Hello,

We sell garden machines online, straight to homeowners, and want to add a robotic lawn mower for small gardens of up to 400 m², mown in one day. We expect to sell 20,000 a year.

Our customers unpack it and set it up alone, so there can be no buried wire. It must find its way by satellite, with corrections from our own service over the mobile network. It should cut 18 cm wide, run 40 minutes on a charge and climb slopes of 40 %. Owners want to set the cutting height from their phone, at least from 25 to 50 mm.

It must pass IEC 60335-2-107. The blades have to stand still within 2 s when someone presses stop or picks the mower up, and it must notice a touch from any side. It lives outdoors and people will hose it down, so we need IPX5.

It parks in our existing dock. Two contacts, 18 mm apart, touch the mower from below, 70 mm above the ground, and give 29.4 V at 2 A.

For the carton, please stay within 600 x 450 x 270 mm and 9 kg. Parcels get dropped: the packed mower must survive 80 cm. Most returns that we see on such machines are scuffed outsides, tired batteries and blunt blades. Owners should be able to change blades and battery with ordinary hand tools, and our returns desk should be able to renew the outside without opening anything that is sealed.

We understand that you have the usual shops and suppliers of this trade: foundries and die casters, moulders of plastics and rubber, sheet-metal, tube, wire and machining shops, extruders, painters, electronics assemblers, and makers of motors and batteries.

Please send us a proposal.

Kind regards

---

## What a small, wet, sloping lawn asks

I plan for 8.1 kg, which is 79 N. A 40 % slope (21.8°) pulls back with 29.5 N. Rolling in grass, taken at 0.1 of the load, adds 7.4 N, so the wheels must push with 37 N.

At 22 m/min an 18 cm cut covers 4 m²/min, or 158 m² in 40 minutes. If overlap and turning take a third, 105 m² remain, and 400 m² needs four charges. A 2 Ah pack refills in little over an hour at the dock's 2 A, so the lawn takes about seven hours.

The dock's 29.4 V suits seven lithium cells in series: 25.2 V, 50.4 Wh. A knock at full speed carries 8.1 x 0.37² / 2 = 0.55 J.

## Wheels, blades and a body that feels

| Question | Chosen | Rejected, sized for this brief | Why it loses |
|---|---|---|---|
| Traction | Two driven rear wheels, two free casters | Four driven wheels | Two more gearmotors alone add 1.0 kg: 9.1 kg against 9, and their wheels outweigh the casters |
| Cutting | Four 2.7 g blades swinging on a disc | Rigid steel bar, 180 x 25 x 2 mm | At 2,850 rpm the bar brings 8.5 J to a stone; a blade brings 0.6 J and folds back |
| Height | The cutter moves in a fixed body | The body moves on its wheels | It lifts 79 N instead of about 7 N, through four wheels |
| Touch and lifting | Floating shell on four posts | Watching the wheel motors' current | The climb already takes 37 N, which hides a light touch |

Motors, battery and boards sit in a sealed chassis. The console, with a wide stop key, belongs to the chassis and stands up through the shell.

## Pushing 37 N through two wheels

The wheels are 205 mm over their lugs. Each needs 37 x 0.1025 / 2 = 1.9 N m; the bought planetary gearmotor gives 3 N m, and 6 N m at peak. At 34 rpm it makes 22 m/min.

The tread's middle stands 32 mm outside a 6801 bearing in the motor mount. With the whole mower on one wheel, 79 N x 32 mm bends the 12 mm shaft with 15 MPa. The same load tips the mount with 3 N m, about 33 N in each of two screws, 46 mm from the other pair. Retaining compound holds the bearing on the shaft, so no pressing force goes through the gearbox.

The casters trail 28 mm on bent 8 mm rods. Each swivels in two 608 bearings and rolls on two more.

## A cutter that travels 40 mm

The corners of the blade tips turn at √(89.8² + 6²) = 90 mm radius, about 100 mm inside the skirt at the sides. Centrifugal force on a blade is about 16 N. The blade motor drives the disc directly and gives 0.19 N m, with 0.35 N m at peak.

The motor stands in a cup that slides on two 8 mm rods. An M8 screw lifts it from 20 to 60 mm cut. The height motor's 0.09 N m, geared 26:20, lifts 117 N mm / 1.04 mm = 112 N at a thread friction of 0.2. At 200 rpm the cup moves 3.2 mm/s. The thread's 3.2° lead locks itself, so there is no brake. The rods stand 5 mm from the screw's line, which asks for bushes of 2 x 0.2 x 5 = 2 mm; the cutter's weight, 44 mm off, asks for 18 mm. The bushes are 29 mm long, so the cup does not wedge.

A rubber bellows closes the gap between cup and chassis.

## Feeling a touch and a lift

Ball-headed posts on springs snap into rubber sockets in the shell. The nose yields 5 mm aft and sideways, the tail 2.5 mm forward and sideways; then fins land on fences of the lid. Magnets at nose and tail move over three-axis Hall sensors.

Each post also lifts 6 mm. A pair opens its switches after 3 mm, at 2 x (1.9 + 3 x 0.39) = 6 N. When the shell is lifted at the nose, 14 N hang on the front pair.

Any lift line brakes the disc. The stop key, the tilt sensor or a lift of 1 s clears a latch, and gates then short the windings of all three brushless motors, whatever the processor does.

## Materials and moulds

At 20,000 a year the large pieces earn their moulds, which also form clips, bosses and ribs.

| Pieces | Material | Process |
|---|---|---|
| Shell, nose funnel, rear wall, guard, caster halves | PP | Injection moulded |
| Top cover, bezel, console, flap, both keys, wheel covers, upper chassis | ASA | Injection moulded |
| Lower chassis, hatch, wheels | PP-GF30 | Injection moulded |
| Motor mounts, cup, guide, disc, contact block | PA6-GF30 | Injection moulded; rod holes reamed |
| Treads | TPE | Moulded over the wheels |
| Tyres, bellows, boots, sockets | EPDM | Rubber moulded |
| Plungers, ball heads, height wheel; pinion | Acetal; PA6 | Injection moulded |
| Blades | Stainless 420 | Stamped, hardened, ground |
| Contacts; motor plate | Brass; galvanised steel | Stamped |
| Caster rods | Stainless 304 | Bent, drilled |
| Lead screw; blade screws | Stainless 304; 23MnB4 | Headed, thread rolled |
| Disc hub | Aluminium 6061-T6 | Turned, drilled |
| Springs | Stainless 304 | Coiled |
| Gaskets, battery pad | Foam | Die cut |
| Five boards | FR4 | Etched, reflowed |

Moulding asks for draft, and for edges that lean 4° where cavity and core shut on each other. Draft would spoil the slide-rod holes, so these are reamed parallel.

Motors, bearings, slide rods, pack, antennas, keypad, breather, O-rings and shaft seals are bought.

## Leads kept off a moving cutter

The main board lies above the wheel motors, with short leads to them and to the battery. The blade motor's lead has a loop for its travel. Long leads run along the walls, pressed into slotted ribs. The navigation board hangs under the lid, and the satellite antenna sits under the console's front. All plugs but the two coaxial ones are keyed.

## Building it and opening it again

The lower chassis takes the contacts, the height drive with the blade motor, the wheel drives and the main board. The lid is equipped aside, plugged in and closed with 14 screws on a foam cord. Battery, hatch, guard, disc, casters and wheels follow, and the shell snaps on last.

The owner reaches the battery through four hatch screws and each blade by its own screw. The shell pulls off its posts by hand, so the returns desk renews shell, covers and rear wall without opening the chassis. There are two exceptions: the console, which has its screws inside and holds the stop key, and the grip, which is moulded on the chassis.

## Check against the brief

- **Cut, 18 cm:** met, 180 mm.
- **Cutting height, 25 to 50 mm:** met, 20 to 60 mm; setting it by phone is to be tested.
- **Size:** about 541 x 406 x 240 mm bare, which leaves 15 mm above and below for carton and padding; to be tested with the drop. **Mass:** 8.1 kg bare, which leaves 0.9 kg for carton, padding and the changes below; to be weighed.
- **Slope, 40 %:** torque met, 1.9 of 3 N m; grip on wet grass to be tested.
- **40 minutes:** to be tested; a mean of 70 W gives 43 minutes with a new pack, and under 40 once it has lost over 7 %. Whether a worn pack must still reach 40 is to be confirmed; if so, it must be larger.
- **400 m² in a day:** to be tested.
- **Dock:** contact places met; two 12 mm wide strips at 18 mm centres, 70 mm up. The nose ahead of them reaches down to 49 mm and alone would strike the dock's contacts 21 mm too low, so it has a slot, 60 mm wide, up to 76 mm, which clears them by 6 mm. The contact block behind it clears them by only 2 mm, and the strips, at 69.9 mm, press a fixed contact by 0.1 mm; how far the dock's contacts spring is to be confirmed, and block and strips set to suit. The strips allow 6 mm to either side, so a dock up to 60 - 2 x 6 = 48 mm wide passes; the brief does not give its width, which is to be confirmed. Driving in, and that no foot reaches the blades, are to be tested.
- **Satellite and mobile network:** receiver and modem are fitted, so no wire is buried; reception, and setting up alone, to be tested.
- **Touch from any side:** missed low down beside the drive wheels, where the arches are open and a touch meets the wheel, and in the dock's slot (see below); elsewhere to be tested. The shell's sides must come down over the wheels, and their rear corners, which would then cut into the treads, must move out.
- **Blade stop in 2 s:** missed in a level lift by the grip (see below); otherwise to be tested. I estimate that the disc stops in 0.5 s.
- **IEC 60335-2-107:** missed in the same lift, as it too wants the blades stopped; the rest to be tested.
- **IPX5, 80 cm drop:** to be tested. Stopped within 15 mm, the drop brings 800 / 15 = 53 times the weight; on one wheel that is 53 x 15 = 800 MPa in the shaft, more than C45 bears, so the padding must carry the body instead.
- **Blades and battery changed by the owner:** met; a 3 mm hex key for each blade's screw, a driver for the hatch, and a keyed plug on the pack.
- **Outside renewed without opening the sealed chassis:** met for shell, covers and rear wall; missed for console, stop key and grip. All three must become renewable from outside, the console without opening the chassis seal that it now closes.

One weak spot I do not accept:

- The grip belongs to the chassis. Lifting by it does not move the shell, so only the tilt sensor sees it, and a level lift can leave the blades turning. The grip itself must trip a lift line.

Weak spots that stay open:

- Shorted motors brake but do not lock: after a stop on a slope the mower creeps. The wheel drives need a holding brake.
- A thing narrower than the dock's slot and lower than 76 mm can pass the nose unfelt; beside the slot only things under 49 mm do. A feeler that yields to the dock must close the slot.
- Thick grass may ask about 0.2 N m of the blade motor, just over its rating. A thermistor makes it ease off from 85 °C. Whether it still cuts then must be worked out, or the motor must grow.
- Some mould partings still have square steps, which the toolmaker must lean.

The model that follows still has the old grip, arches and console, an open slot and no wheel brake. I release it only when all five are changed.

design.py (build123d, millimetres) builds the pieces and their assembly, and ends with product, the parts list, where each made piece names the folder of its shop programs. Its other words: bodies: what moves as one, the first standing still; joins: how the copies of a body hold; joints: a tree, each at 0 in the pose drawn; after: joints that move first; flexible: thin and springy; stops: copies that meet at the end of a range; couples: gears, screws, belts and cables; rolls: how it runs on the floor; springs: their two ends; cables: drawn only; order: each copy with the way it comes from, and how far; show: about six seconds of the product at work; comes_out: pulls right out; along: threaded on before the wire is fixed; yearly: how many are made in a year; spec: the ratings, loads, sizes and flows of such a product; drives: what moves each axis; tools: tool points with their payload. Part 1 of 4:

FILE: design.py
"""Robotic lawn mower, 18 cm cut. x to its right, y forward, z up; origin on the ground under the rear axle."""
import functools
import math
from bisect import bisect

from build123d import *


# ---- Axes
AXLE_Z = 102.5
TREAD_X = 177.5  # outer face of a drive wheel
SPINDLE_Y = 176
CUT, CUT_LOW, CUT_HIGH = 50, 20, 60  # cutting height as set, and its range
BLADE_ANGLE = 19
SWIVEL_X, SWIVEL_Y, TRAIL = 113, 311, 28
CASTER_R = 47
SHELL_LIFT = 6
KEY_TRAVEL = 4
FLAP_OPEN = 149.5

# ---- Roof line: y, crown height, camber (the crown falls x * x / camber), start of the shoulder, its corner, its drop
ROOF = [(-112, 228, 3600, 104, 142, 22), (-88, 236, 3400, 112, 148, 23), (-60, 239, 3200, 120, 153, 24),
        (-10, 240, 3200, 128, 159, 25), (45, 239, 3200, 131, 163, 26), (120, 233, 3000, 132, 165, 28),
        (200, 224, 2500, 131, 167, 31), (260, 211, 1950, 128, 170, 34), (295, 201, 1600, 124, 171, 37),
        (345, 183, 1200, 116, 169, 36), (385, 165, 1000, 108, 165, 33), (421, 146, 920, 100, 160, 30)]
FLANK_LEAN = 5
COVER_WALL = 3
DECK_BELOW = 5  # the shell's deck under the roof line
SHELL_WALL = 3

# ---- Top cover: its edge from above (x, y) and from the side (y, z)
COVER_PLAN = [(0, 430), (100, 430), (200, 430), (200, 320), (200, 200), (190, 60), (164, -20),
              (148, -62), (128, -88), (95, -98), (50, -103), (0, -103)]
COVER_SWEEP = [(-130, 214), (-90, 225), (-60, 228), (-9, 225.8), (71, 215.6), (150, 200), (205, 183), (245, 167), (270, 145), (279, 120), (281, 109)]
COVER_CHIN = [(285, 106), (305, 108), (335, 117), (360, 129), (380, 142), (402, 154), (425, 158)]
TABS = [(138, 305), (141, 240), (140, 185), (141, 135), (137, -5)]
TAB_W, TAB_T, TAB_DROP, BARB, GROOVE = 12, 2.2, 18, 0.8, 3

# ---- Shell, from the middle of the nose round to the tail: skirt edge, foot of the flank, flank at the top (x, y each),
# and for the nose bumper the heights of its brow and of the foot of the flank
SHELL_ROWS = [(0, 415, 0, 398, 0, 392, 131, 144), (40, 415, 38, 398, 37, 392, 131, 144), (85, 408, 81, 391, 79, 385, 130, 142),
              (125, 398, 118, 380, 114, 373, 127, 137), (160, 383, 147, 364, 140, 357, 123, 131), (186, 358, 163, 344, 153, 338, 115, 121),
              (199, 325, 171, 319, 159, 316, 105, 111), (203, 297, 173, 296, 161, 295, 99, 104), (203, 284, 173, 284, 161, 284, 98, 103),
              (203, 280, 173, 280, 161, 280, 98, 103), (203, 272, 172, 272, 160, 272), (202, 262, 172, 262, 160, 262),
              (200, 235, 171, 235, 160, 235), (194, 180, 167, 180, 158, 180), (186, 130, 162, 130, 155, 130), (182, 80, 159, 80, 152, 80),
              (178, 10, 154, 10, 147, 10), (170, -50, 146, -45, 139, -43), (150, -88, 131, -72, 126, -67), (112, -112, 104, -89, 101, -82),
              (55, -118, 55, -94, 55, -87), (0, -118, 0, -94, 0, -87)]
SKIRT_Z, SKIRT_TOP, LEDGE_Z, BAND_Z = 42, 74, 94, 191
FENDER_PLAN = [(0, 170), (90, 170), (189, 170), (189, 140), (188, 70), (187, 0), (185, -48), (169, -81), (142, -102), (110, -114), (55, -120), (0, -120)]
FENDER_CREST = [(-140, 215), (-90, 222), (-30, 223), (12, 223), (42, 216), (72, 199), (97, 171), (111, 134), (116, 90), (121, 42), (124, 15)]
FENDER_LEAN, FENDER_SWEEP, FENDER_R = 3.3, 15, 5
ARCH = [(-66, BAND_Z), (-52, 192), (-30, 200), (3, 203), (36, 197), (66, 179), (88, 150), (97, 118), (99, 85), (102, 48)]
CHIN = [(360, SKIRT_Z), (370, 49)]  # the skirt steps up across the nose
MOUTH = [(414, 116, 52), (386, 88, 29)]  # the opening in the nose: y, width, height
MOUTH_Z = 110
DOCK_SLOT = (60, 76)  # lets the dock's contacts through the nose: width, top
NOSE_RIBS = [(0, 403), (40, 402), (-40, 402), (72, 398), (-72, 398), (106, 392), (-106, 392)]
CORNER_RIB, DECK_RIBS, DECK_RIB_H = (139, 378, 388), [(80, 340), (124, 340)], 5  # the first tapers (x, y above, y below) to pass the caster
SIDE_RIBS = [(181, 262), (172, 195), (166, 150)]
WING_SCREW = (120, -79, 220)  # holds a wing of the rear wall, so that a knock on its bumper moves the shell: x, y, root of the boss
TAIL_SCREWS = [*((x, -104, 218) for x in (0, 80, -80)), WING_SCREW, (-WING_SCREW[0], *WING_SCREW[1:])]
GATE_PAD = (12, -66, 234)
BUMP_MAGNETS = [(0, 322, 145.5), (0, -69, 190.5)]  # nose and tail
BUMP_FIN, FENCE_H = 12, 18  # fins on their bosses land on fences of the lid
BUMP_FLOAT, TAIL_FLOAT = 5, 2.5  # aft and across at the nose; forward and across at the tail

# ---- Bezel: outer edge and foot of its slope (x, y each)
BEZEL = [(0, 297, 0, 267), (40, 297, 28, 267), (85, 288, 56, 262), (119, 260, 77, 243), (127, 205, 84, 200), (129, 130, 87, 130),
         (128, 40, 85, 45), (123, -30, 82, -12), (95, -66, 66, -42), (45, -73, 36, -48), (0, -73, 0, -48)]
BEZEL_FLAT, BEZEL_DEPTH, BEZEL_FLANGE = 14, 20, 5

# ---- Rear wall: outline (x, y) and how far the bumper stands out there
REAR_WALL = [(0, -50, 0), (60, -50, 0), (134, -50, 0), (133, -72, 0), (131, -94, 0), (129, -104, 0), (126, -108, 0), (124, -110, 5),
             (118, -112, 5), (102, -117, 5), (55, -122, 5), (0, -122, 5)]
REAR_Z, BUMPER_Z, REAR_FRONT, REAR_T = 56, 96, -72, 3.5
REAR_FOOT = [(-200, 66.5), (-135, 65.3), (-116, 65), (-98, 61), (-80, 58), (0, 56.5)]  # its lower edge from the side
SCOOP_Z, SCOOP_H, SCOOP_W = 132, 30, 248
BUMPER_RIBS, BUMPER_RIB_Y = (0, 59, -59), -116

# ---- Console and stop key
CONSOLE = [(0, 251), (28, 251), (52, 243), (62, 210), (65, 130), (63, 60), (63, 16), (61, -27), (26, -27), (0, -27)]
CONSOLE_BELOW, CONSOLE_WALL, CONSOLE_STEP_Y, CONSOLE_STEP_Z = 3, 2.5, 19, 212
CONSOLE_TOP, CONSOLE_LEAN, BULKHEAD_Y = CONSOLE_BELOW + 7.5, 5, 27  # its top lies so far under the roof line, below the flap
GASKET_T, GASKET_GAP = 2.2, 1.5  # free and squeezed
FLAP_WALL, FLAP_AXIS, KNUCKLE_X, KNUCKLE_W, KNUCKLE_R, FLAP_CATCH = 2.2, (254, 202), 16, 5.8, 3.5, (-36, 114)
KNUCKLE_WEB = (14, 25, 2)  # length, rise in degrees and thickness of the two webs from each knuckle up to the flap's shoulder
FLAP_RIB_T, FLAP_RIB_ENDS = 1.4, (219, 205)  # each web runs on as a rib under the crown, which fades out between these y
KEYPAD_Y, KEYPAD_W, KEYPAD_L, KEYPAD_SLOT = 63, 96, 66, (0, 86)
PLUG_WAY = (31, 9)  # the keypad's plug passes console and deck through this
SAFETY_KEY, SAFETY_KEY_D, SAFETY_KEY_H = (0, 114, 212), 24, 14
KEY = [(53, 17.5), (49, -15.5)]
KEY_PEGS, KEY_STOP = [(17, 1), (-17, 1)], [(53, 14), (50, -12)]  # the key lands on a wall under each end
KEY_FOOT, KEY_MAGNETS, KEY_MAGNET = CONSOLE_STEP_Z - 5, [(34, -4, 192.5), (-34, -4, 192.5)], (8, 4)  # both magnets north pole down, toward their sensors
CONSOLE_SCREWS = [(47, 60, 212), (-47, 60, 212), (43, 215, 196), (-43, 215, 196)]

# ---- Drive wheel; z runs outward from the tread's outer face
LUG_R, TREAD_R, RIM_R, TREAD_W, LUGS, LUG_L = AXLE_Z, 96.7, 93.2, 31, 16, 18
CAP_R, CAP_RISE, CAP_WALL = 90, 6.6, 2.2
POCKET_R, POCKET_FLOOR_R, POCKET_Z = 73.5, 60.5, -4
TONGUE = [(-80, 49), (-20, 37), (18, 29), (29, 21), (30, 0)]
PANEL = [(11, 14), (-30, 21), (-72, 24)]
FIN_PITCH, FINS = 6, 39
WEB_Z, HUB_END, HOOKS, HOOK_W, RIM_BEAD = -8, -36, 6, 10, 1

# ---- Wheel drive
MOUNT_X, MOUNT_W, MOUNT_L, MOUNT_WEB, MOUNT_SCREW = 124, 60, 16, 3.5, 23
GEARBOX_D, GEARBOX_L, WHEEL_MOTOR_L, GEARBOX_PCD = 42, 42, 37, 35
SHAFT_D, SHAFT_FLATS, SHAFT_SHOULDER, SHAFT_L = 12, 10, 22, 45.5
SHAFT_PLAY = 0.02  # the shaft is f7 and slides into its 6801 bearing, where retaining compound (Loctite 641) holds the inner ring
MOUNT_BOSS = 9
SHAFT_SEAL_OD, SHAFT_SEAL_W = 22, 7

# ---- Caster
ROD_D, ROD_BEND, ROD_OFFSET, ROD_ARM_Z, ROD_TOP = 8, 10, 34, 102, 147
CASTER_W, CASTER_RIM_R, CASTER_BEARING = 46, 41, 12
SWIVEL_BEARINGS, ROD_PIN = (116, 135), (2, 12)  # undersides of two 608, and an ISO 8752 pin

# ---- Lower chassis: right half of its outline at floor, knee and rim (x, y each), and of the rear box
TUB = [(36, 350, 52, 353, 58, 356), (46, 338, 67, 338, 75, 338), (47, 292, 68, 287, 75, 283), (72, 250, 75, 250, 77, 250),
       (98, 222, 100, 223, 102, 224), (98, 95, 100, 95, 102, 95), (113, 40, 114, 42, 116, 44), (113, -42, 114, -43, 116, -44), (89, -80, 90, -83, 92, -88)]
BOX = [(97, 50, 99, 75), (111, 22, 112, 30), (111, -42, 112, -42), (87, -75, 88, -79)]
SEAL = [(58, 356), (76, 338), (77, 250), (102, 224), (102, 95), (124, 42), (124, -42), (92, -89)]
BOX_Z, FLOOR_Z, KNEE_Z, FLANGE_Z, JOINT_Z, TUB_WALL = 52, 83, 100, 133, 140, 3
FLANGE_W, EAR_D, EAR_OUT, EAR_HOLE = 7.5, 11, 12, 5.2
PILOT_EAR, SPIGOT_D = 3, 7.4  # the middle pair of ears locates the lid
EARS = [(50, 356, 90), (77, 262, 0), (102, 205, 0), (102, 130, 0), (113, 68.5, 22.5), (117, -52, -34), (68, -89, -90)]  # on the seal, and the way out
HATCH_Y, HATCH_W, HATCH_DEEP = -13, 114, 4.5
HATCH_PLAN = [(100, HATCH_W, 15), (HATCH_W, 88, 6)]  # width, length and corner of its field, and of the band that takes the screws
GUSSET_H, FLOOR_GROOVE = 16, [(70, 259), (42, 231)]
HATCH_SCREWS = [(x, HATCH_Y + y) for x in (51, -51) for y in (38, -38)]
WELL_W, WELL_L, WELL_Z, WELL_HOLE = 73.8, 76.3, 104, (0, HATCH_Y + 30)
COLLAR_R, COLLAR_HOLE_R, COLLAR_Z = 52, 44, 106
CONTACT_X, CONTACT_Y, BLOCK_Y, BLOCK_H = 9, 313, 327, 11
BLOCK_SCREWS = [(27, 335), (-27, 335)]
GRIP_X, GRIP_Y, GRIP_Z, GRIP_W, GRIP_H, GRIP_HOLES, GRIP_PITCH = 59, -105, 78, 11.6, 11, 8, 14

# ---- Upper chassis: outline of its dome at foot and deck
DOME = [(58, 274, 50, 258), (77, 252, 66, 244), (101, 223, 88, 215), (101, 95, 92, 95), (123, 42, 104, 40), (123, -42, 104, -42), (91, -88, 87, -84)]
DECK_Z, LID_WALL = 188, 3
LID_HOLE, BREATHER, RAIN_PINS, ANTENNA_Y = (-22, 106), (38, 335), [(74, 60), (74, 76)], 165

# ---- Shell posts: x, y, and the top of the tower that each stands on
POSTS = [(side * x, y, z) for x, y, z in ((45, 302, JOINT_Z + 6), (78, -69, DECK_Z + 3)) for side in (1, -1)]
POST_H, POST_SPRING, TOWER_L, BALL_D, STEM_D, SOCKET_D = 30, 16, 22, 10, 10, 18
TIE_Z, TIE_PILOT, TIE_FLOOR, BALL_CORE_Z = 3, 1.7, 23, 25
BOOT_SEAT, BOOT_CUFF, BOOT_OUTSIDE, BOOT_LIP, CLIP_WIRE = 7.5, 7.1, 8.3, 5.5, 1.2  # radii of seat, free cuff and lip

# ---- Cutting unit; heights from the underside of the blades
BLADE_PIVOT_R, BLADE_TIP, BLADE_HEEL, BLADE_W, BLADE_T, BEVEL = 52.5, 37.3, 10.5, 12, 0.8, 20
BLADE_HOLE, BLADE_SCREW_L, BLADE_HEAD, BLADE_SOCKET = 6.6, 11, 2.6, (3, 2)
DISC_R, DISC_Z, DISC_SCREW_R = 61, 1.2, 15
HUB_Z, HUB_FLANGE, HUB_TOP, HUB_SET_Z, HUB_BORE = 5.5, (9, 14), 24, 18, 8
GUARD = [(0, 87), (22, 87), (48, 68), (80, 59), (120, 52), (125, 0), (125, -86), (100, -86), (50, -86), (0, -86)]
GUARD_DISH = [(0, 130), (50, 130), (72, 84), (92, 50), (104, 0), (100, -50), (92, -90), (86, -130), (50, -130), (0, -130)]
GUARD_TOP, GUARD_WALL = FLOOR_Z - CUT_HIGH, 2.5
MOTOR_Z, BLADE_MOTOR_D, BLADE_MOTOR_L, MOTOR_SCREW_R = 27.5, 42, 62, 17
CUP_R, CUP_RIM_R, CUP_TOP, CUFF_H, CUFF_R = 28.5, 34, 120, 7.5, 29.5  # the bellows' cuff is clamped round the cup's foot
BELLOWS_FLANGE, BELLOWS_BEAD = 1.6, 2.7  # only the round bead on the flange's rim is squeezed between collar and guide
NUT_Z, NOTCH_ANGLE = CUP_TOP - 9, 160

# ---- Height drive, with places from the spindle
GUIDE_Z, GUIDE_TOP = COLLAR_Z + 2, COLLAR_Z + 13
SLIDE_RODS, SLIDE_D, SLIDE_L, SLIDE_Z, SLIDE_BOSS = [(48, -44), (-48, -44)], 8, 90, 93, 13.4  # nearly in line with the lead screw
SLIDE_SEAT, SLIDE_BORE, SLIDE_FOOT = SLIDE_D - 0.05, SLIDE_D + 0.15, GUIDE_Z + 3 - CUT_LOW  # pressed into the guide; greased in the cup's bushes, whose feet land on it
GUIDE_SCREWS = [(side * x, y) for x, y in ((37, 51), (58, -22), (42, -61)) for side in (1, -1)]  # all round the bellows' bead
GUIDE_RIB_R = 85  # a rib in the tub runs from the collar through each of their bosses
LEAD_Y, LEAD_D, LEAD_PITCH, LEAD_TOP, LEAD_JOURNAL, LEAD_FLAT = -49, 8, 1.25, 182, 6.01, 5
LEAD_BEARING_Z, GEAR_Z, GEAR_W = 112, 118, 6
MODULE, WHEEL_TEETH, PINION_TEETH, BACKLASH = 1, 26, 20, 0.15
PINION_AT = (0.8 * MODULE * (WHEEL_TEETH + PINION_TEETH) / 2, LEAD_Y - 0.6 * MODULE * (WHEEL_TEETH + PINION_TEETH) / 2)
LEAD_COLLAR = (12, 2.2)  # runs under the motor plate, which takes the thrust when the cutter is driven down
PLATE_Z, PLATE_T, PLATE_SCREWS = 126.7, 1.5, [(0, 20), (-36.5, 8), (-8, -17)]
PLATE_LEAD = (-PINION_AT[0], LEAD_Y - PINION_AT[1])
HEIGHT_PILOT, HEIGHT_SCREW_HOLE = 12, 2.7
HOME_AT, HOME_Z = (-23, 37), 128
GUIDE = [(38, 59), (57, 42), (66, -26), (56, -61), (17, -88)]

# ---- Boards: origin, size, holes
BOARD_T, BOARD_CORNER = 1.6, 3
MAIN_AT, MAIN_SIZE, MAIN_HOLES = (0, HATCH_Y, 128), (134, 116), [(x, y) for x in (32, -32) for y in (34, -34)]
NAV_AT, NAV_SIZE, NAV_HOLES = (0, 10, 180), (76, 176), [(x, y) for x in (32, -32) for y in (78, -50)]  # parts face down
LIFT_AT, LIFT_SIZE, LIFT_HOLES = (0, POSTS[0][1], 110), (104, 24), [(24, 0), (-24, 0)]
TAIL_AT, TAIL_SIZE, TAIL_HOLES = (0, POSTS[2][1], LIFT_AT[2] + POSTS[2][2] - POSTS[0][2]), (168, 20), [(57, 0), (-57, 0)]
BUMP_AT, BUMP_SIZE, BUMP_HOLES = (0, BUMP_MAGNETS[0][1], 135), (36, 28), [(12, 0), (-12, 0)]  # parts face down
# plugs: kind, x, y, turn
MAIN_PLUGS = {"battery": ("VH3", 0, 49, 0), "charge": ("VH2", -18, 49, 0), "blade": ("MF10", -52, 49, 180), "right": ("MF8", 58, -4, 90), "left": ("MF8", -58, -4, -90),
              "height": ("XH6", 52, 50, 0), "home": ("XH2", 16, 50, 0), "lift": ("XH4", 30, 50, 0), "link": ("XH10", 0, -38, 0)}
NAV_PLUGS = {"link": ("XH10", 0, -34, 0), "keypad": ("XH10", 2, 66, 0), "rain": ("XH2", -31, 58, 90), "key": ("XH2", 22, 82, 0), "tail": ("XH4", -26, -34, 0),
             "bump": ("XH4", 28, 66, 0), "gnss": ("UFL", 10, 82, 0), "lte": ("UFL", 30, 52, 0)}
LIFT_PLUGS, TAIL_PLUGS, BUMP_PLUGS = {"lift": ("XH4", 0, 0, 0)}, {"tail": ("XH4", 46, 0, 90)}, {"bump": ("XH4", 0, 9, 0)}
PLUG_SIZES = {"VH2": (7.9, 8.5, 16.5), "VH3": (11.8, 8.5, 16.5), "MF8": (15.7, 7.4, 17.6), "MF10": (18.7, 7.4, 17.6), "XH2": (7.4, 5.8, 9.8), "XH4": (12.4, 5.8, 9.8),
              "XH6": (17.4, 5.8, 9.8), "XH10": (27.4, 5.8, 9.8), "UFL": (3, 3, 2.5)}  # JST VH and XH, Micro-Fit 3.0, U.FL; mated

# ---- Harness: the long leads are pressed into slotted ribs, which keep them clear of the cutting unit
COMB_Y, COMB_X, COMB_DEPTH, COMB_GRIP = (190, 100), (79, 97), 5, 0.85  # a slot is this share of its lead's diameter wide
HOME_LEAD, CHARGE_LEADS, LIFT_LEAD, BUMP_LEAD = (-83, 2), [(-87.5, 2.2), (-92, 2.2)], (88, 3.6), (-86, 3.6)  # x, diameter
TUB_LEADS_Z, LID_LEADS_Z = 92, 158

# ---- Mouldings
CORNER_R, ROOT_R = 1.2, 0.8  # inside corners between walls, and at the roots of ribs and bosses
SHUT_OFF = 4  # lean of an edge along which cavity and core shut on each other
GATE_SINK = 0.6  # a gate lies so far under a face that slides

# ---- Screws in plastics
PILOT, CLEAR, BOSS = 3.2, 4.5, 8.5  # for 3.9 thread-forming screws
SMALL_PILOT, SMALL_CLEAR, SMALL_BOSS = 2.3, 3.2, 6.5  # for 2.9
CRUSH = 0.12  # ribs in a moulded bearing seat stand so far into the ring

# ---- Seals, contacts and springs
HATCH_SEAL_T, HATCH_SEAL = 2.2, [(WELL_W + 14, WELL_L + 14, 12), (WELL_W - 1, WELL_L - 1, 5)]  # width, length, corner; outside and inside
SEAL_SEAT, CONTACT_SLEEVE = (7.6, 0.75), 5  # of a 5 x 1 O-ring, round a brass sleeve
BLADE_SLEEVE = 6
PACK_H, PAD_T, PAD_SIZE = 41, 7, (60, 40, 4)
CONTACT_T, CONTACT_W, CONTACT_HEEL, CONTACT_BEND, CONTACT_R = 0.8, 12, 6, 60, 1.5
CONTACT_FLATS = [15, 12, 4, 5]  # foot, down, tip, up
# wire, outside, active coils, free and fitted length
POST_COIL, LIFT_COIL, KEY_COIL = (1.6, 12.2, 6, 18, POST_SPRING), (0.9, 18, 6, 32, TOWER_L + SHELL_LIFT - 6), (0.6, 7.4, 5, 17, 12)
# A lift spring presses with 1.9 N and gains 0.19 N/mm, its boot 0.2 N/mm: a pair of posts rises the 3 that opens its switches at 6 N, and 14 N hang on the front pair


# ---------------------------------------------------------------- shaping tools
def tan(degrees):
    return math.tan(math.radians(degrees))


def polar(radius, degrees):
    return radius * math.cos(math.radians(degrees)), radius * math.sin(math.radians(degrees))


def both(points):
    """Each place on the right, and its twin on the left."""
    return [(side * p[0], *p[1:]) for p in points for side in (1, -1)]


def curve(points):
    """A fair curve that the points steer, from the first to the last."""
    spans = len(points) - 3
    return Edge.make_bspline(points, [0, 0, 0, *range(spans + 1), spans, spans, spans], 3)


def ring(half):
    """A closed curve from its right half, which starts and ends on the centre line."""
    return Wire([curve(half), curve([Vector(-p.X, p.Y, p.Z) for p in reversed(half)])])


def heading(points, i):
    """The way that a half outline runs at its point i."""
    if i in (0, len(points) - 1):
        return Vector(1 if i == 0 else -1, 0, 0)
    return ((points[i] - points[i - 1]).normalized() + (points[i + 1] - points[i]).normalized()).normalized()


def level(half, z, inset=0.0):
    """A half outline (x, y), moved inward and laid at a height, or so that its curve lies on a surface z(x, y)."""
    flat = [Vector(p[0], p[1]) for p in half]
    moved = [p + heading(flat, i).cross(Vector(0, 0, inset)) for i, p in enumerate(flat)]
    points = [Vector(p.X, p.Y, z(p.X, p.Y) if callable(z) else z) for p in moved]
    if callable(z):
        passes = [points[0], *((a + p * 4 + b) / 6 for a, p, b in zip(points, points[1:], points[2:])), points[-1]]
        points = [p + Vector(0, 0, z(q.X, q.Y) - q.Z) for p, q in zip(points, passes)]
    return points


def within(rings, wall):
    """The rings of a skin that lies a wall further in. Its open ends run 1 past the first's."""
    out = []
    for k, row in enumerate(rings):
        moved = []
        for i, p in enumerate(row):
            ups = [b[i] - a[i] for a, b in zip(rings[max(k - 1, 0):k + 1], rings[max(k, 1):k + 2])]
            first, last = (heading(row, i).cross(up).normalized() for up in (ups[0], ups[-1]))
            q = p + (first + last) * (wall / (1 + first.dot(last)))
            if k in (0, len(rings) - 1):
                q += ups[0] * ((p.Z + (1 if k else -1) - q.Z) / ups[0].Z)
            moved.append(q)
        out.append(moved)
    return out


def bands(rings, blends):
    """Faces from ring to ring; each inner ring is a crease, blended over so many mm to both sides."""
    faces, last = [], rings[0]
    for before, row, after, blend in zip(rings, rings[1:], rings[2:], blends):
        backs = [min(blend, 0.45 * (a - p).length, 0.45 * (b - p).length) for a, p, b in zip(before, row, after)]
        start, end = ([p + (q - p).normalized() * s for p, q, s in zip(row, other, backs)] for other in (before, after))
        middle = [(a + b + p * 2) / 4 for a, p, b in zip(start, row, end)]
        faces += Shell.make_loft([ring(last), ring(start)], ruled=True).faces()
        if blend:
            faces += Shell.make_loft([ring(start), ring(middle), ring(end)]).faces()
        last = end
    return faces + Shell.make_loft([ring(last), ring(rings[-1])], ruled=True).faces()


def sewn(faces):
    solid = Solid(Shell(faces))
    return solid.fix() if solid.volume < 0 else solid


def skin(rings, blends=(), wall=0.0):
    """A solid through rings, from the bottom up; with wall, the room inside it."""
    rings = within(rings, wall) if wall else rings
    return sewn([Face(ring(rings[0])), *bands(rings, blends), Face(ring(rings[-1]))])


def drafted(half, z0, z1, lean=1.0, inset=0.0):
    """An outline raised from z0 to z1, its sides leaning in."""
    return skin([level(half, z0, inset), level(half, z1, inset + (z1 - z0) * tan(lean))])


def below(*runs, shift=0.0):
    """All that lies under a line seen from the side. Each run (y, z) of four points or more is a curve, else straight."""
    runs = [[Vector(-400, y, z + shift) for y, z in run] for run in runs]
    runs.append([Vector(-400, runs[-1][-1].Y, -100), Vector(-400, runs[0][0].Y, -100)])
    edges = []
    for run, following in zip(runs, runs[1:] + runs[:1]):
        edges += [curve(run)] if len(run) > 3 else [Edge.make_line(a, b) for a, b in zip(run, run[1:])]
        edges.append(Edge.make_line(run[-1], following[0]))
    return Solid.extrude(Face(Wire(edges)), (800, 0, 0))


def between(rows, at):
    """The row of a table at a value of its first column, on smooth curves through the rows."""
    k = min(max(bisect([r[0] for r in rows], at) - 1, 0), len(rows) - 2)
    step = rows[k + 1][0] - rows[k][0]
    t = (at - rows[k][0]) / step

    def slope(i, c):
        j = min(max(i, 1), len(rows) - 2)
        a, b, d = rows[j - 1:j + 2]
        left, right = (b[c] - a[c]) / (b[0] - a[0]), (d[c] - b[c]) / (d[0] - b[0])
        return left + (right - left) * (2 * rows[i][0] - a[0] - b[0]) / (d[0] - a[0])

    return [(1 + 2 * t) * (1 - t) ** 2 * rows[k][c] + t * t * (3 - 2 * t) * rows[k + 1][c]
            + step * t * (1 - t) * ((1 - t) * slope(k, c) - t * slope(k + 1, c)) for c in range(1, len(rows[0]))]


def roof_z(x, y, under=0.0):
    """Height of the crown, or of a surface that lies a thickness under it."""
    height = lambda at: between(ROOF, at)[0] - x * x / between(ROOF, at)[1]
    return height(y) - under * math.hypot(1, height(y + 0.5) - height(y - 0.5), 2 * x / between(ROOF, y)[1])


@functools.cache
def roof(under=0.0, eaves=False):
    """The body under the roof line: crown, shoulders and flanks, or eaves that run straight out from the shoulders."""
    sections, count = [], 24
    for i in range(count):
        y = ROOF[0][0] + (ROOF[-1][0] - ROOF[0][0]) * i / (count - 1)
        _, _, start, corner, drop = between(ROOF, y)
        start, corner = start - under / 4, corner - under
        top, edge = roof_z(0, y, under), roof_z(start, y, under)
        knee = edge - 2 * (top - edge) * (corner - start) / start
        drop -= under * 0.8
        points = [(start, edge), (corner, knee), (corner + drop * tan(FLANK_LEAN), knee - drop)]
        points += [(260, knee - drop), (260, 10)] if eaves else [(corner + (knee - 10) * tan(FLANK_LEAN), 10)]
        right, left = ([Vector(side * x, y, z) for x, z in points] for side in (1, -1))
        straight = right[2:] + left[:1:-1]
        sections.append(Wire([Edge.make_bezier(left[0], Vector(0, y, 2 * top - edge), right[0]), Edge.make_bezier(*right[:3]),
                              *(Edge.make_line(a, b) for a, b in zip(straight, straight[1:])), Edge.make_bezier(*left[2::-1])]))
    return Solid.make_loft(sections)


def rounded(corners, z, radius):
    """A closed outline through corners (x, y) at a height, each corner rounded."""
    corners, arcs = [Vector(p[0], p[1], z) for p in corners], []
    for a, p, b in zip(corners[-1:] + corners, corners, corners[1:] + corners[:1]):
        u, v = (a - p).normalized(), (b - p).normalized()
        half = math.radians(u.get_angle(v)) / 2
        back = radius / math.tan(half)
        arcs.append((p + u * back, p + (u + v).normalized() * (radius / math.sin(half) - radius), p + v * back))
    return Wire([e for arc, following in zip(arcs, arcs[1:] + arcs[:1]) for e in (Edge.make_three_point_arc(*arc), Edge.make_line(arc[2], following[0]))])


def outline(half, z, inset=0.0, radius=10.0):
    """A symmetric outline from the corners of its right half, front to rear, moved inward."""
    corners = [Vector(x, y) for x, y in half] + [Vector(-x, y) for x, y in reversed(half)]
    moved = []
    for a, p, b in zip(corners[-1:] + corners, corners, corners[1:] + corners[:1]):
        u, v = (way.normalized().cross(Vector(0, 0, 1)) for way in (p - a, b - p))
        moved.append(tuple(p + (u + v) * (inset / (1 + u.dot(v)))))
    return rounded(moved, z, max(radius - inset, 0.5))


def hull(*outlines):
    """A solid with straight sides from outline to outline."""
    return Solid.make_loft(outlines, ruled=True)


def raised(half, z0, z1, inset=0.0, lean=1.0, radius=10.0):
    """An outline drawn from z0 to z1, up or down, narrowing by its draft."""
    return hull(outline(half, z0, inset, radius), outline(half, z1, inset + abs(z1 - z0) * tan(lean), radius))


def slab(width, length, z0, z1, at=(0, 0), radius=1.0, lean=1.0):
    """A block with round corners drawn from z0 to z1, narrowing by its draft."""
    return raised([(width / 2, length / 2), (width / 2, -length / 2)], z0, z1, 0, lean, radius).moved(Pos(at[0], at[1]))


def post(at, z0, z1, d, lean=0.6):
    """A boss or a core pin, d across at z0 and narrowing toward z1."""
    plane, height = Plane((at[0], at[1], z0), z_dir=(0, 0, z1 - z0)), abs(z1 - z0)
    return Solid.make_cone(d / 2, d / 2 - height * tan(lean), height, plane) if lean else Solid.make_cylinder(d / 2, height, plane)


def hole(at, z0, z1, d):
    return post(at, z0, z1, d, 0)


def rib(a, b, z0, z1, thick=2.0, lean=0.6):
    """A rib from a to b, so thick at its root z0."""
    a, b = Vector(a[0], a[1]), Vector(b[0], b[1])
    along = (b - a).normalized()
    across = along.cross(Vector(0, 0, 1))
    levels = ((z0, 0), (z1, abs(z1 - z0) * tan(lean)))
    return hull(*(Wire.make_polygon([end + along * way * less + across * side * (thick / 2 - less) + Vector(0, 0, z)
                                     for end, way, side in ((a, 1, 1), (b, -1, 1), (b, -1, -1), (a, 1, -1))]) for z, less in levels))


def turned(*profile):
    """A round body from its half section (r, z)."""
    return Solid.revolve(Face(Wire.make_polygon([(r, 0, z) for r, z in profile])), 360, Axis.Z)


def lengthwise(profile, y0, y1):
    """A section (x, z) drawn along y."""
    return Solid.extrude(Face(Wire.make_polygon([(x, y0, z) for x, z in profile])), (0, y1 - y0, 0))


def round_about(shape, count, start=0.0):
    return [shape.rotate(Axis.Z, start + 360 * i / count) for i in range(count)]


def mirrored(shapes):
    return [*shapes, *(s.mirror(Plane.YZ) for s in shapes)]


def crush_ribs(bore, z0, z1):
    """Six ribs in the seat of a bearing that is pressed in from z1 down to z0; each starts with a ramp."""
    r = bore / 2
    return round_about(lengthwise([(r - CRUSH, z0), (r + 0.5, z0), (r + 0.5, z1), (r + 0.1, z1), (r - CRUSH, z1 + math.copysign(1.2, z0 - z1))], -0.6, 0.6), 6, 15)


def roots(body, z, way=1):
    """The inside corners on a floor at z from which walls, ribs and bosses rise; with way = -1, those on a ceiling."""
    floors = [f for f in body.faces().filter_by(Plane.XY) if abs(f.center().Z - z) < 0.01 and f.normal_at().Z * way > 0]
    rising = {e for f in body.faces() if (f.center().Z - z) * way > 0.01 for e in f.edges()}
    return [e for f in floors for e in f.edges() if e in rising]


def blunt(room, end, radius=CORNER_R):
    """A room with the edges of its floor (end 0) or its ceiling (end -1) rounded."""
    return room.fillet(radius, room.faces().sort_by(Axis.Z)[end].edges())


def footed(body, z, radius=ROOT_R):
    """A boss or rib that rises from a floor at z, on a thin pad of that floor and rounded at its root."""
    box = body.bounding_box()
    body = (Solid.make_box(box.size.X + 4, box.size.Y + 4, 1.5, Plane((box.min.X - 2, box.min.Y - 2, z - 1.5))) + body).solid()
    return body.fillet(radius, roots(body, z))


def columns(rows, first):
    return [row[first:first + 2] for row in rows]


# ---------------------------------------------------------------- shell and covers
@functools.cache
def shell_body(wall=0.0):
    """Skirt, side ledges, nose bumper and flanks, closed by the deck."""
    stations = []
    for sx, sy, fx, fy, tx, ty, *nose in SHELL_ROWS:
        edge, foot = Vector(sx, sy), Vector(fx, fy)
        deep, way = (foot - edge).length, (foot - edge).normalized()
        steps = [(-1.4, SKIRT_Z - 10), (4.5, SKIRT_TOP)]
        if nose:
            steps += [(2.5 + deep / 4, SKIRT_TOP + 5), (7 + deep / 5, nose[0]), (deep, nose[1])]
        else:
            steps += [(deep * 0.7, LEDGE_Z - 2), (deep - 1, LEDGE_Z + 1), (deep, LEDGE_Z + 12)]
        stations.append([edge + way * d + Vector(0, 0, z) for d, z in steps] + [Vector(tx, ty, 250)])
    return skin([list(row) for row in zip(*stations)], (11, 5, 5, 3), wall) & roof(DECK_BELOW + wall, eaves=True)


@functools.cache
def fender_body(wall=0.0):
    """Both wheel arches and the band that joins them round the tail."""
    sides = drafted(FENDER_PLAN, 25 - wall, 235, FENDER_LEAN, wall - (BAND_Z - 25 + wall) * tan(FENDER_LEAN))
    crest = [Vector(0, y, z) for y, z in FENDER_CREST]
    normals = [Vector(1, 0, 0).cross(crest[min(i + 1, len(crest) - 1)] - crest[max(i - 1, 0)]).normalized() for i in range(len(crest))]
    sections = []
    for x, sweep in ((-210, -0.45), (-160, 0.8), (0, 2.2), (160, 0.8), (210, -0.45)):
        line = [p + n * (FENDER_SWEEP * sweep * max(n.Y, 0) ** 1.5 - wall) + Vector(x, 0, 0) for p, n in zip(crest, normals)]
        corners = [line[-1], Vector(x, line[-1].Y, 0), Vector(x, line[0].Y, 0), line[0]]
        sections.append(Wire([curve(line), *(Edge.make_line(a, b) for a, b in zip(corners, corners[1:]))]))
    body = (sides & Solid.make_loft(sections)).solid()
    return body if wall else body.fillet(FENDER_R, [e for e in body.edges() if e.center().Z > 60 and abs(e.center().X) > 1])


def shell_rim(shift=0.0):
    """What lies under the shell's edge: band, wheel arches, skirt and chin."""
    toe = ARCH[-1][0]
    return below([(-400, BAND_Z)], ARCH, [(toe + 0.4, SKIRT_Z + 4), (toe + 0.6, SKIRT_Z + 1), (toe + 3, SKIRT_Z), (toe + 6, SKIRT_Z)],
                 [*CHIN, (700, CHIN[1][1])], shift=shift)


def cover_rim(shift=0.0):
    return below([(-400, COVER_SWEEP[0][1])], COVER_SWEEP, [(282, 107)], COVER_CHIN, [(700, COVER_CHIN[-1][1])], shift=shift)


def mouth(inset=0.0, past=0.0):
    """The flared opening in the nose, pointing along y."""
    (y0, w0, h0), (y1, w1, h1) = MOUTH
    sections = [outline([(w / 2, h / 2), (w / 2 - h / 10, -h / 2)], -y + back, inset, h / 3) for y, w, h, back in ((y0, w0, h0, 0), (y1, w1, h1, past))]
    return hull(*sections).moved(Pos(0, 0, MOUTH_Z) * Rot(90, 0, 0))


def dock_slot():
    """The dock's contacts pass the nose here; cavity and core shut on each other along its sides."""
    half, top, corner = DOCK_SLOT[0] / 2, DOCK_SLOT[1], 4
    foot = half + (top - corner - SKIRT_Z) * tan(SHUT_OFF)
    return lengthwise([(-foot, SKIRT_Z), (foot, SKIRT_Z), (half, top - corner), (half - corner, top), (corner - half, top), (-half, top - corner)], 385, 430)


def catch_z(x, y):
    return roof_z(x, y) - TAB_DROP


def tab_slots():
    """The top cover's tabs go down these; each leaves a sloped lip at the foot of its catch, and widens upward on its other three sides."""
    def ring(rise, inner):
        lean = (rise - 1) * tan(SHUT_OFF)
        outer, end = TAB_T + 1 + lean, TAB_W / 2 + 0.4 + lean
        return Wire.make_polygon([(inner, -end, rise), (outer, -end, rise), (outer, end, rise), (inner, end, rise)])

    slot = hull(ring(1, BARB + 0.2), ring(2.4, -0.2), ring(30, -0.5))
    return mirrored([slot.moved(Pos(x - TAB_T / 2, y, catch_z(x, y))) for x, y in TABS])


def socket_wells():
    """Each rubber socket's top lip spreads on the floor of one of these"""
    return [post(p, p[2] + POST_H + 2, 250, SOCKET_D + 3, -0.6) for p in POSTS]


def magnet_pocket():
    """Half section (r, z) from the mouth inward: a 6 x 3 magnet is pressed past a bead, and stands on z = 0."""
    return [(3.3, -0.7), (2.85, -0.35), (2.85, -0.1), (2.95, 0), (2.95, 3), (2.65, 3)]


def bump_boss(at, angles):
    """It holds a magnet over a bump sensor, and its fins end the shell's float"""
    fins = [rib(polar(BUMP_FIN + 0.3, a), polar(-BUMP_FIN - 0.3, a), 46, 4, 3, 0.55) for a in angles]
    return (post((0, 0), 46, -0.7, 10) + fins - turned((0, -0.7), *magnet_pocket(), (2.15, 50), (0, 50))).moved(Pos(at))


def flange_z(y):
    """The top of the rear wall's flange under a screw; its draft lifts it toward the front."""
    return BAND_Z - 1.5 + (y - TAIL_SCREWS[0][1]) * tan(0.6)


def wing_ribs():
    """They tie the wing screws' bosses to the band"""
    x, y, root = WING_SCREW
    return mirrored([(rib((x + BOSS / 3, y), (TREAD_X, y), root - 0.5, BAND_Z + 2, 1.8, 0.5) & fender_body(SHELL_WALL / 2)).solid()])


def make_shell():
    with BuildPart() as shell:
        add(shell_body() + fender_body())
        add([shell_body(SHELL_WALL), fender_body(SHELL_WALL)], mode=Mode.SUBTRACT)
        ribs = [rib((x, y), (x, y + 20), MOUTH_Z - 10 if abs(x) < 50 else 134, CHIN[1][1] + 4, 2.8) for x, y in NOSE_RIBS]
        ribs += mirrored([rib((x, y), (x + 30, y), 108, SKIRT_Z + 14, 2.6) for x, y in SIDE_RIBS])
        x, above, under = CORNER_RIB
        ribs += mirrored([rib((x, above), (x, above + 25), 128, CHIN[1][1] + 4, 3) - below([(above - 1, MOUTH_Z + 2), (under + 0.5, CHIN[1][1] + 2)])])
        ribs += mirrored([rib((x, y), (x, y + 55), 185, 125, 3) - roof(DECK_BELOW + SHELL_WALL + DECK_RIB_H, eaves=True) for x, y in DECK_RIBS])
        add((Compound(ribs) & shell_body(SHELL_WALL / 2)).solids())
        add([shell_rim(), drafted(BEZEL, 170, 250, 0, BEZEL_FLAT - 3), mouth(), dock_slot()], mode=Mode.SUBTRACT)
        # The arches' lips are thinned inside where they pass the lugs, so that they clear them over the whole float
        add(fender_body(1.8) & shell_rim(3.5) & Compound(mirrored([slab(30, 46, BAND_Z - 5, 215, (TREAD_X, -41), lean=3)])), mode=Mode.SUBTRACT)
        catches = mirrored([rib((x - 1.9, y - TAB_W / 2 - 2.5), (x - 1.9, y + TAB_W / 2 + 2.5), catch_z(x, y) + 26, catch_z(x, y), 3.5) for x, y in TABS])
        rests = mirrored([rib((x - 5, y - TAB_W / 2), (x - 5, y + TAB_W / 2), catch_z(x, y), catch_z(x, y) + 26, 2.4) for x, y in TABS])
        bosses = [post(p, p[2] + POST_H + 20, p[2] + POST_H - 5, SOCKET_D + 7) - post(p, p[2] + POST_H - 5, p[2] + POST_H + 21, SOCKET_D - 0.2) for p in POSTS]
        bosses += [bump_boss(BUMP_MAGNETS[0], (0, 90)), bump_boss(BUMP_MAGNETS[1], (0,))]
        deck = roof(DECK_BELOW + SHELL_WALL / 2)
        add([*(Compound(catches + bosses) & deck).solids(), *((Compound(rests) & roof(COVER_WALL + 0.05)) - deck).solids(), post(GATE_PAD, GATE_PAD[2] - 2, GATE_PAD[2], 6.5),
             *(post(p, p[2], flange_z(p[1]), BOSS) - post(p, flange_z(p[1]), p[2] - 2, PILOT + 0.1, 0.5) for p in TAIL_SCREWS)])
        add(wing_ribs())
        add(tab_slots() + socket_wells(), mode=Mode.SUBTRACT)
    return shell.part


def make_nose_funnel():
    with BuildPart() as funnel:
        add(mouth(0.02) - mouth(2.2, 0.5))
        add(shell_body(), mode=Mode.INTERSECT)
    return funnel.part

def cover_tab(x, y):
    """A tab whose barb, under a groove in its inner face, catches the shell's lip."""
    z, inner = catch_z(x, y) - 0.1, x - TAB_T / 2
    return lengthwise([(inner - 0.22, z + 26), (inner, z + GROOVE), (inner + BARB, z + GROOVE), (inner + BARB, z), (inner + 0.03, z), (inner + 0.04, z - 0.8),
                       (inner + 1.2, z - 4), (inner + TAB_T - 0.04, z - 4), (inner + TAB_T + 0.25, z + 26)], y - TAB_W / 2, y + TAB_W / 2)


def make_top_cover():
    with BuildPart() as cover:
        add(roof() - roof(COVER_WALL))
        add(drafted(COVER_PLAN, 60, 250, 0), mode=Mode.INTERSECT)
        add([cover_rim(), drafted(BEZEL, 170, 250, 0, -0.4)], mode=Mode.SUBTRACT)
        add((Compound(mirrored([cover_tab(*p) for p in TABS])) & roof(COVER_WALL / 2)).solids())
    return cover.part


def bezel_rings():
    """The bezel's section, from its leg over the flat and down the slope, and back underneath."""
    foot = [p[2:] for p in BEZEL]
    under = lambda depth: lambda x, y: roof_z(x, y, depth)
    return [level(BEZEL, under(DECK_BELOW - 1), -0.1), level(BEZEL, under(0)), level(BEZEL, under(0), BEZEL_FLAT), level(foot, under(BEZEL_DEPTH)),
            level(foot, under(BEZEL_DEPTH + 3.2), -0.1), level(BEZEL, under(3), BEZEL_FLAT - 0.8), level(BEZEL, under(3), 2.6), level(BEZEL, under(DECK_BELOW - 1), 2.5)]


def make_bezel():
    rings = bezel_rings()
    with BuildPart() as bezel:
        add(drafted(BEZEL, 170, 250, 0, -BEZEL_FLANGE) - drafted(BEZEL, 170, 250, 0, 2))  # the flange is held between deck and top cover
        add(roof(COVER_WALL + 0.05), mode=Mode.INTERSECT)
        add(roof(DECK_BELOW, eaves=True), mode=Mode.SUBTRACT)
        add(sewn(bands(rings + rings[:1], (0.8, 4, 1, 0, 3, 0, 0))))
    return bezel.part


@functools.cache
def rear_body(wall=0.0):
    """The rear wall with its bumper step."""
    plain = lambda z: level(REAR_WALL, z, (z - BUMPER_Z) * tan(1.5))
    proud = lambda z, share: [p + (p - q) * row[2] * share for p, q, row in
                              zip(plain(z), level(REAR_WALL, z, 1 + (z - BUMPER_Z) * tan(1.5)), REAR_WALL)]
    return skin([proud(REAR_Z, 0.5), proud(BUMPER_Z - 2, 1), plain(BUMPER_Z + 3), plain(BAND_Z)], (2.5, 2), wall)


def rear_draft(z, y):
    """All that lies under a plane through (y, z) that rises toward the front."""
    return below([(at, z + (at - y) * tan(0.6)) for at in (-200, 0)])


def flange_openings(z0, z1):
    """The window that leaves the rear wall its top flange, and the slots of its screws."""
    flared = lambda width, length, radius: raised([(width / 2 + length * tan(SHUT_OFF), length), (width / 2, 0)], z0, z1, 0, 0, radius)
    return [flared(220, 80, 14).moved(Pos(0, -97)), *(flared(CLEAR, 20, CLEAR / 2 - 0.1).moved(Pos(x, y - CLEAR / 2)) for x, y, _ in TAIL_SCREWS)]


def make_rear_wall():
    top, screws = BAND_Z - 1.5, TAIL_SCREWS[0][1]
    with BuildPart() as wall:
        add(rear_body() & rear_draft(top, screws + 3))
        add([rear_body(REAR_T) & rear_draft(top - 3, screws - 3), below(REAR_FOOT)], mode=Mode.SUBTRACT)
        ribs = [rib((x, REAR_Z + 11), (x, BUMPER_Z + 6), 128, -BUMPER_RIB_Y, 2.2).rotate(Axis.X, 90) for x in BUMPER_RIBS]
        add((Compound(ribs) & rear_body(REAR_T / 2)).solids())
        add(flange_openings(top - 4, top + 1), mode=Mode.SUBTRACT)
        split(bisect_by=Plane.XZ.offset(-REAR_FRONT))
        scoop = slab(SCOOP_W, SCOOP_H + 2, 135, 105, radius=13, lean=3).moved(Pos(0, 0, SCOOP_Z) * Rot(90, 0, 0))
        floor = [level(REAR_WALL, SCOOP_Z + dz, depth + (SCOOP_Z + dz - BUMPER_Z) * tan(1.5)) for dz, depth in ((-20, 0.9), (0, 2.6), (20, 0.1))]
        add(scoop - skin(floor, (9,)), mode=Mode.SUBTRACT)
    return wall.part


def key_step(wall=0.0):
    """The room over the console's rear, in which the stop key stands."""
    step = [(-60, CONSOLE_STEP_Z - wall), (CONSOLE_STEP_Y + wall, CONSOLE_STEP_Z - wall), (CONSOLE_STEP_Y + wall + 0.8, 260), (-60, 260)]
    room = lengthwise(step, -100, 100).rotate(Axis.Z, 90)
    return room if wall else room.fillet(1, [room.edges().filter_by(Axis.X).group_by(Axis.Z)[0].sort_by(Axis.Y)[-1]])


@functools.cache
def console_body(wall=0.0):
    """The console under its flap, stepped down at the rear for the stop key."""
    return (drafted(CONSOLE, DECK_Z + GASKET_GAP - bool(wall), 250, CONSOLE_LEAN, wall) & roof(CONSOLE_TOP + wall)) - key_step(wall)


@functools.cache
def flap_body(wall=0.0):
    under = lambda depth: lambda x, y: roof_z(x, y, CONSOLE_BELOW + depth)
    rings = [level(CONSOLE, DECK_Z), level(CONSOLE, under(3), 2.5), level(CONSOLE, under(-0.8), 10), level(CONSOLE, 250, 10.5)]
    return (skin(rings, (3.5, 0), wall) & roof(CONSOLE_BELOW + wall)) - key_step(wall)


def console_rooms():
    """The rooms before and behind the bulkhead, rounded in their corners."""
    rooms = console_body(CONSOLE_WALL) - rib((-70, BULKHEAD_Y), (70, BULKHEAD_Y), 230, DECK_Z, 2.9, 0.55)
    corners = lambda room: [e for e in room.edges() if e.center().Z > DECK_Z + 2 and e.bounding_box().size.X > 0.1]
    return [room.fillet(CORNER_R, corners(room)) for room in rooms.solids()]


def on_flap_axis(x0, x1, d):
    return hole((0, 0), x0, x1, d).moved(Pos(0, *FLAP_AXIS) * Rot(0, 90, 0))


def catch_magnets():
    """Undersides of the magnets in console and flap."""
    top = round(roof_z(*FLAP_CATCH, CONSOLE_TOP), 1)
    return [(*FLAP_CATCH, top - 3.4), (*FLAP_CATCH, top + 0.7)]


def key_sensor_at():
    """The reed sensor's screw, under the floor of the safety key's well."""
    return SAFETY_KEY[0] + 17, SAFETY_KEY[1], SAFETY_KEY[2] - CONSOLE_WALL


def keypad_field(grow=0.0):
    return slab(KEYPAD_W + 2 * grow, KEYPAD_L + 2 * grow, 215, 250, (0, KEYPAD_Y), 4, 0)


def make_console():
    """In front of its bulkhead it stands on a gasket and belongs to the sealed chassis; behind it, rain runs out under its rim."""
    foot, (y, z), catch, sensor = DECK_Z + GASKET_GAP, FLAP_AXIS, catch_magnets()[0], key_sensor_at()
    middle = KNUCKLE_X - 0.2 - KNUCKLE_W / 2
    with BuildPart() as console:
        add(console_body() - console_rooms())
        inside = [*(post(p, 240, p[2], BOSS + 0.6) - post(p, p[2], 241, PILOT + 0.1, 0.5) for p in CONSOLE_SCREWS),
                  post(SAFETY_KEY, 230, sensor[2], SAFETY_KEY_D + 5.6), post(catch, 230, catch[2] - 2, 10.6), post(sensor, 230, sensor[2], SMALL_BOSS + 0.6)]
        add([s for body in inside for s in (body & console_body(CONSOLE_WALL * 0.6)).solids()])
        fillet([e for face in console.faces() if face.center().Z > 200 for root in face.inner_wires() for e in root.edges() if face.area > 1000], CORNER_R)  # under its top
        lug = rib((middle, y - 6), (middle, y + KNUCKLE_R + 0.1), foot, z + KNUCKLE_R, KNUCKLE_W + 0.2) & (on_flap_axis(0, 30, 2 * KNUCKLE_R) + slab(60, 2 * KNUCKLE_R + 8, foot, z, (0, y - 4), lean=0))
        add(mirrored([lug - console_body(CONSOLE_WALL / 2)]))
        add([keypad_field(0.3) - roof(CONSOLE_TOP + 0.3), raised(KEY, CONSOLE_STEP_Z - 4, CONSOLE_STEP_Z + 1, -0.3, 0, 8), slab(*PLUG_WAY, 218, 250, KEYPAD_SLOT, 2, 0),
             blunt(post(SAFETY_KEY, SAFETY_KEY[2], 240, SAFETY_KEY_D + 0.4, -0.6), 0, ROOT_R), hole(catch, catch[2], 240, 6.1), post(sensor, sensor[2], sensor[2] + 10, SMALL_PILOT + 0.1, 0.5),
             on_flap_axis(-KNUCKLE_X, KNUCKLE_X, ROD_PIN[0] + 0.25)], mode=Mode.SUBTRACT)
    return console.part


def make_console_flap():
    """It covers keypad and safety key. Hinged at the front; a magnet holds it shut."""
    (y, z), catch, inner = FLAP_AXIS, catch_magnets()[1], KNUCKLE_X + 0.2
    with BuildPart() as flap:
        room = flap_body(FLAP_WALL).solid()
        rear = [e for e in room.edges() if e.bounding_box().max.Y < CONSOLE_STEP_Y + 4 and e.center().Z > CONSOLE_STEP_Z]
        add(flap_body() - room.fillet(CORNER_R, rear) - roof(CONSOLE_TOP - 0.03))
        add((post(catch, 240, catch[2], 10.2) & roof(CONSOLE_BELOW + 1.2)) - hole(catch, catch[2], catch[2] + 3, 6.1))
        neck = lambda length, low: rib((inner + KNUCKLE_W / 2, y - length), (inner + KNUCKLE_W / 2, y), low, z + KNUCKLE_R, KNUCKLE_W, 0)
        length, rise, thick = KNUCKLE_WEB
        (fore, up), (aft, climb) = polar(KNUCKLE_R, 90 - rise), polar(length, rise)
        with BuildSketch(Plane.YZ.offset(inner), Plane.YZ.offset(inner + KNUCKLE_W - thick)):
            Polygon((y, z), (y + fore, z + up), (y + fore - aft, z + up + climb), (y - length / 2, z + KNUCKLE_R), align=None)
        webs = extrude(amount=thick, mode=Mode.PRIVATE)
        add(mirrored([on_flap_axis(inner, inner + KNUCKLE_W, 2 * KNUCKLE_R), neck(KNUCKLE_R, z), neck(7, z + 1.3), *webs.solids()]))
        (deep, end), front = FLAP_RIB_ENDS, CONSOLE[0][1]
        edge = [(at, roof_z(inner, at, under)) for at, under in ((end, CONSOLE_BELOW + FLAP_WALL / 2), (deep, CONSOLE_TOP - 0.4), (front, CONSOLE_TOP - 0.4))]
        ribs = [rib((x, end), (x, front), edge[0][1], z, FLAP_RIB_T, 0.5) for x in (inner + thick / 2, inner + KNUCKLE_W - thick / 2)]
        add(mirrored([(blank & flap_body(FLAP_WALL / 2)) - below(edge) for blank in ribs]))
        add(on_flap_axis(-30, 30, ROD_PIN[0] - 0.05), mode=Mode.SUBTRACT)
    return flap.part


def gasket_outline(inset):
    """Corners of a line that runs so far inside the console's rim and the bulkhead's rear face."""
    rim, rear = curve(level(CONSOLE, 0, inset)), BULKHEAD_Y - CONSOLE_WALL / 2 + inset
    half = [(round(p.X, 1), round(p.Y, 1)) for p in (rim @ (k / 40) for k in range(1, 40)) if p.Y > rear + 5]
    half.append((half[-1][0], rear))
    return [(-x, y) for x, y in half] + half[::-1]


def make_console_gasket():
    with BuildPart() as gasket:
        with BuildSketch():
            Polygon(*gasket_outline(-2), align=None)
            Polygon(*gasket_outline(CONSOLE_WALL + 2), align=None, mode=Mode.SUBTRACT)
        extrude(amount=GASKET_T)
    return gasket.part


def make_safety_key():
    """A cup with a web to pinch. Its magnet closes the main switch's reed sensor."""
    r, top = SAFETY_KEY_D / 2, SAFETY_KEY_H
    with BuildPart() as key:
        with BuildSketch(Plane.XZ):
            Polygon((3.05, 0), (r - 0.6, 0), (r - 0.1, 0.5), (r, 6), (r - 1.8, 6), (r - 1.9, 2), (4.9, 2), (4.8, 4.8), (0, 4.8), (0, 3), (3.05, 3), align=None)
        revolve(axis=Axis.Z)
        add(rib((0.8 - r, 0), (r - 0.8, 0), 1, top, 2.4) - hole((0, 0), 0, 3, 6.1))
        split(bisect_by=Plane.XZ.offset(GATE_SINK - r))  # keeps the gate's vestige off the wall of the well
    return key.part


def make_keypad():
    """Membrane keypad, which seals the slot under it."""
    face = CONSOLE_TOP - 0.5
    with BuildPart() as keypad:
        add((keypad_field() & roof(face)) - roof(face + 0.8))
        for x, y, d in [(x, KEYPAD_Y + y, d) for x in (-28, 0, 28) for y, d in ((-20, 15), (2, 15), (17, 5))]:
            add(post((x, y), roof_z(x, y, face + 0.5), roof_z(x, y, face - 0.5), d, 50))
    return keypad.part


@functools.cache
def key_body(wall=0.0):
    body = (raised(KEY, KEY_FOOT - wall, 245, wall, 2, 8) & roof(CONSOLE_BELOW + 0.5 + wall)).solid()
    return body.fillet(CORNER_R if wall else 3, [e for e in body.edges() if e.bounding_box().min.Z > 225])


def make_stop_key():
    flange = CONSOLE_STEP_Z - CONSOLE_WALL
    with BuildPart() as key:
        add([key_body(), raised(KEY, KEY_FOOT, flange, -2.5, 0, 8)])
        add(key_body(2.2), mode=Mode.SUBTRACT)
        # The pegs guide it fore and aft, and let it rock sideways until the pressed end lands
        tubes = [slab(11.4, 9.4, 240, DECK_Z + 12, p, 4.6, 0.6) - slab(6.9, 4.75, DECK_Z + 12, 241, p, 2.3, 0.5) for p in KEY_PEGS]
        d, high = KEY_MAGNET
        tubes += [post(p, 240, p[2], d + 4.4) - post(p, p[2] + high, 241, d - 0.8) - hole(p, p[2], p[2] + high, d + 0.1) for p in KEY_MAGNETS]
        add((Compound(tubes) & roof(CONSOLE_BELOW + 2)).solids())
        fillet([e for face in key.faces() if face.center().Z > 225 for root in face.inner_wires() for e in root.edges()], ROOT_R)
    return key.part


# ---------------------------------------------------------------- drive wheels
def lug(z0, z1):
    """A lug from the tread's edge z0 to past its middle z1, where it is wider."""
    way = math.copysign(1, z1 - z0)
    levels = ((TREAD_R - 0.5, 2.5, 3.8, 0.3, 0), (LUG_R - 0.05, 1.4, 2.7, 1.5, 0.6))
    return hull(*(Wire.make_polygon([(r, -thin, z0 + way * a), (r, thin, z0 + way * a), (r, wide, z1 - way * b), (r, -wide, z1 - way * b)])
                  for r, thin, wide, a, b in levels))


def make_tread():
    """Moulded over the wheel's rim, whose bead and notches it fills."""
    wheel = make_wheel()
    with BuildPart() as tread:
        with BuildSketch(Plane.XZ):
            Polygon((CAP_R + 0.7, 0), (TREAD_R - 0.7, 0), (TREAD_R, -0.7), (TREAD_R, 0.7 - TREAD_W), (TREAD_R - 0.7, -TREAD_W),
                    (RIM_R - 1, -TREAD_W), (RIM_R - 1, WEB_Z), (CAP_R + 0.7, WEB_Z), align=None)
        revolve(axis=Axis.Z)
        add(round_about(lug(0, -LUG_L), LUGS) + round_about(lug(-TREAD_W, LUG_L - TREAD_W), LUGS, 180 / LUGS))
        with PolarLocations(CAP_R + 0.5, 3):  # notches to prise the cover off
            Box(3.2, 6, 2, mode=Mode.SUBTRACT)
        add(wheel, mode=Mode.SUBTRACT)
    return tread.part


def make_wheel():
    web, end = WEB_Z - 3, -TREAD_W
    with BuildPart() as wheel:
        with BuildSketch(Plane.XZ):
            Polygon((0, WEB_Z), (CAP_R + 0.4, WEB_Z), (CAP_R + 0.6, -2), (RIM_R, -2), (RIM_R + 0.1, WEB_Z - 0.3), (RIM_R + RIM_BEAD, web + 1.5), (RIM_R + 0.2, web + 0.3),
                    (RIM_R, end + 0.6), (RIM_R - 0.5, end), (CAP_R + 1.5, end), (CAP_R + 1.2, web), (9.8, web), (9.5, HUB_END), (0, HUB_END), align=None)
        revolve(axis=Axis.Z)
        add([post((0, 0), web, end + 4, 122) - post((0, 0), end + 4, web, 117.8), hole((0, 0), WEB_Z, POCKET_Z - CAP_WALL - 0.05, 112) - hole((0, 0), WEB_Z, 0, 108),
             *round_about(rib((9, 0), (CAP_R + 2, 0), web + 1, end + 5, 2.2), 12, 15)])
        middle = (web + end + 5) / 2  # of the corners in which the spokes meet hub, ring and rim
        fillet([*roots(wheel.part, web, -1), *wheel.edges().filter_by_position(Axis.Z, middle - 0.1, middle + 0.1)], CORNER_R)
        fillet(roots(wheel.part, WEB_Z), ROOT_R)
        with BuildSketch(Plane.XY.offset(WEB_Z)):  # the shaft's two flats
            Circle(SHAFT_D / 2 + 0.05)
            Rectangle(SHAFT_FLATS + 0.1, 20, mode=Mode.INTERSECT)
        extrude(amount=HUB_END - WEB_Z, mode=Mode.SUBTRACT)
        shoulder = MOUNT_X + SHAFT_SHOULDER - TREAD_X
        add(turned((0, shoulder), (6.1, shoulder), (6.15, HUB_END + 0.6), (6.8, HUB_END), (0, HUB_END)), mode=Mode.SUBTRACT)
        windows = rib((CAP_R - 4, 0), (CAP_R + 5, 0), web - 2, WEB_Z + 1, HOOK_W + 1, 0) & turned(  # each with a flat seat for the barb of a hook
            (0, web - 2), (CAP_R + 1.2, web - 2), (CAP_R + 1.15, web), (CAP_R + 0.39, web), (CAP_R + 0.39, WEB_Z + 1), (0, WEB_Z + 1))
        add(round_about(windows, HOOKS) + round_about(rib((CAP_R - 1, 0), (RIM_R + 1, 0), -1, -5.1, 8.2, 0), HOOKS, 180 / HOOKS), mode=Mode.SUBTRACT)
    return wheel.part
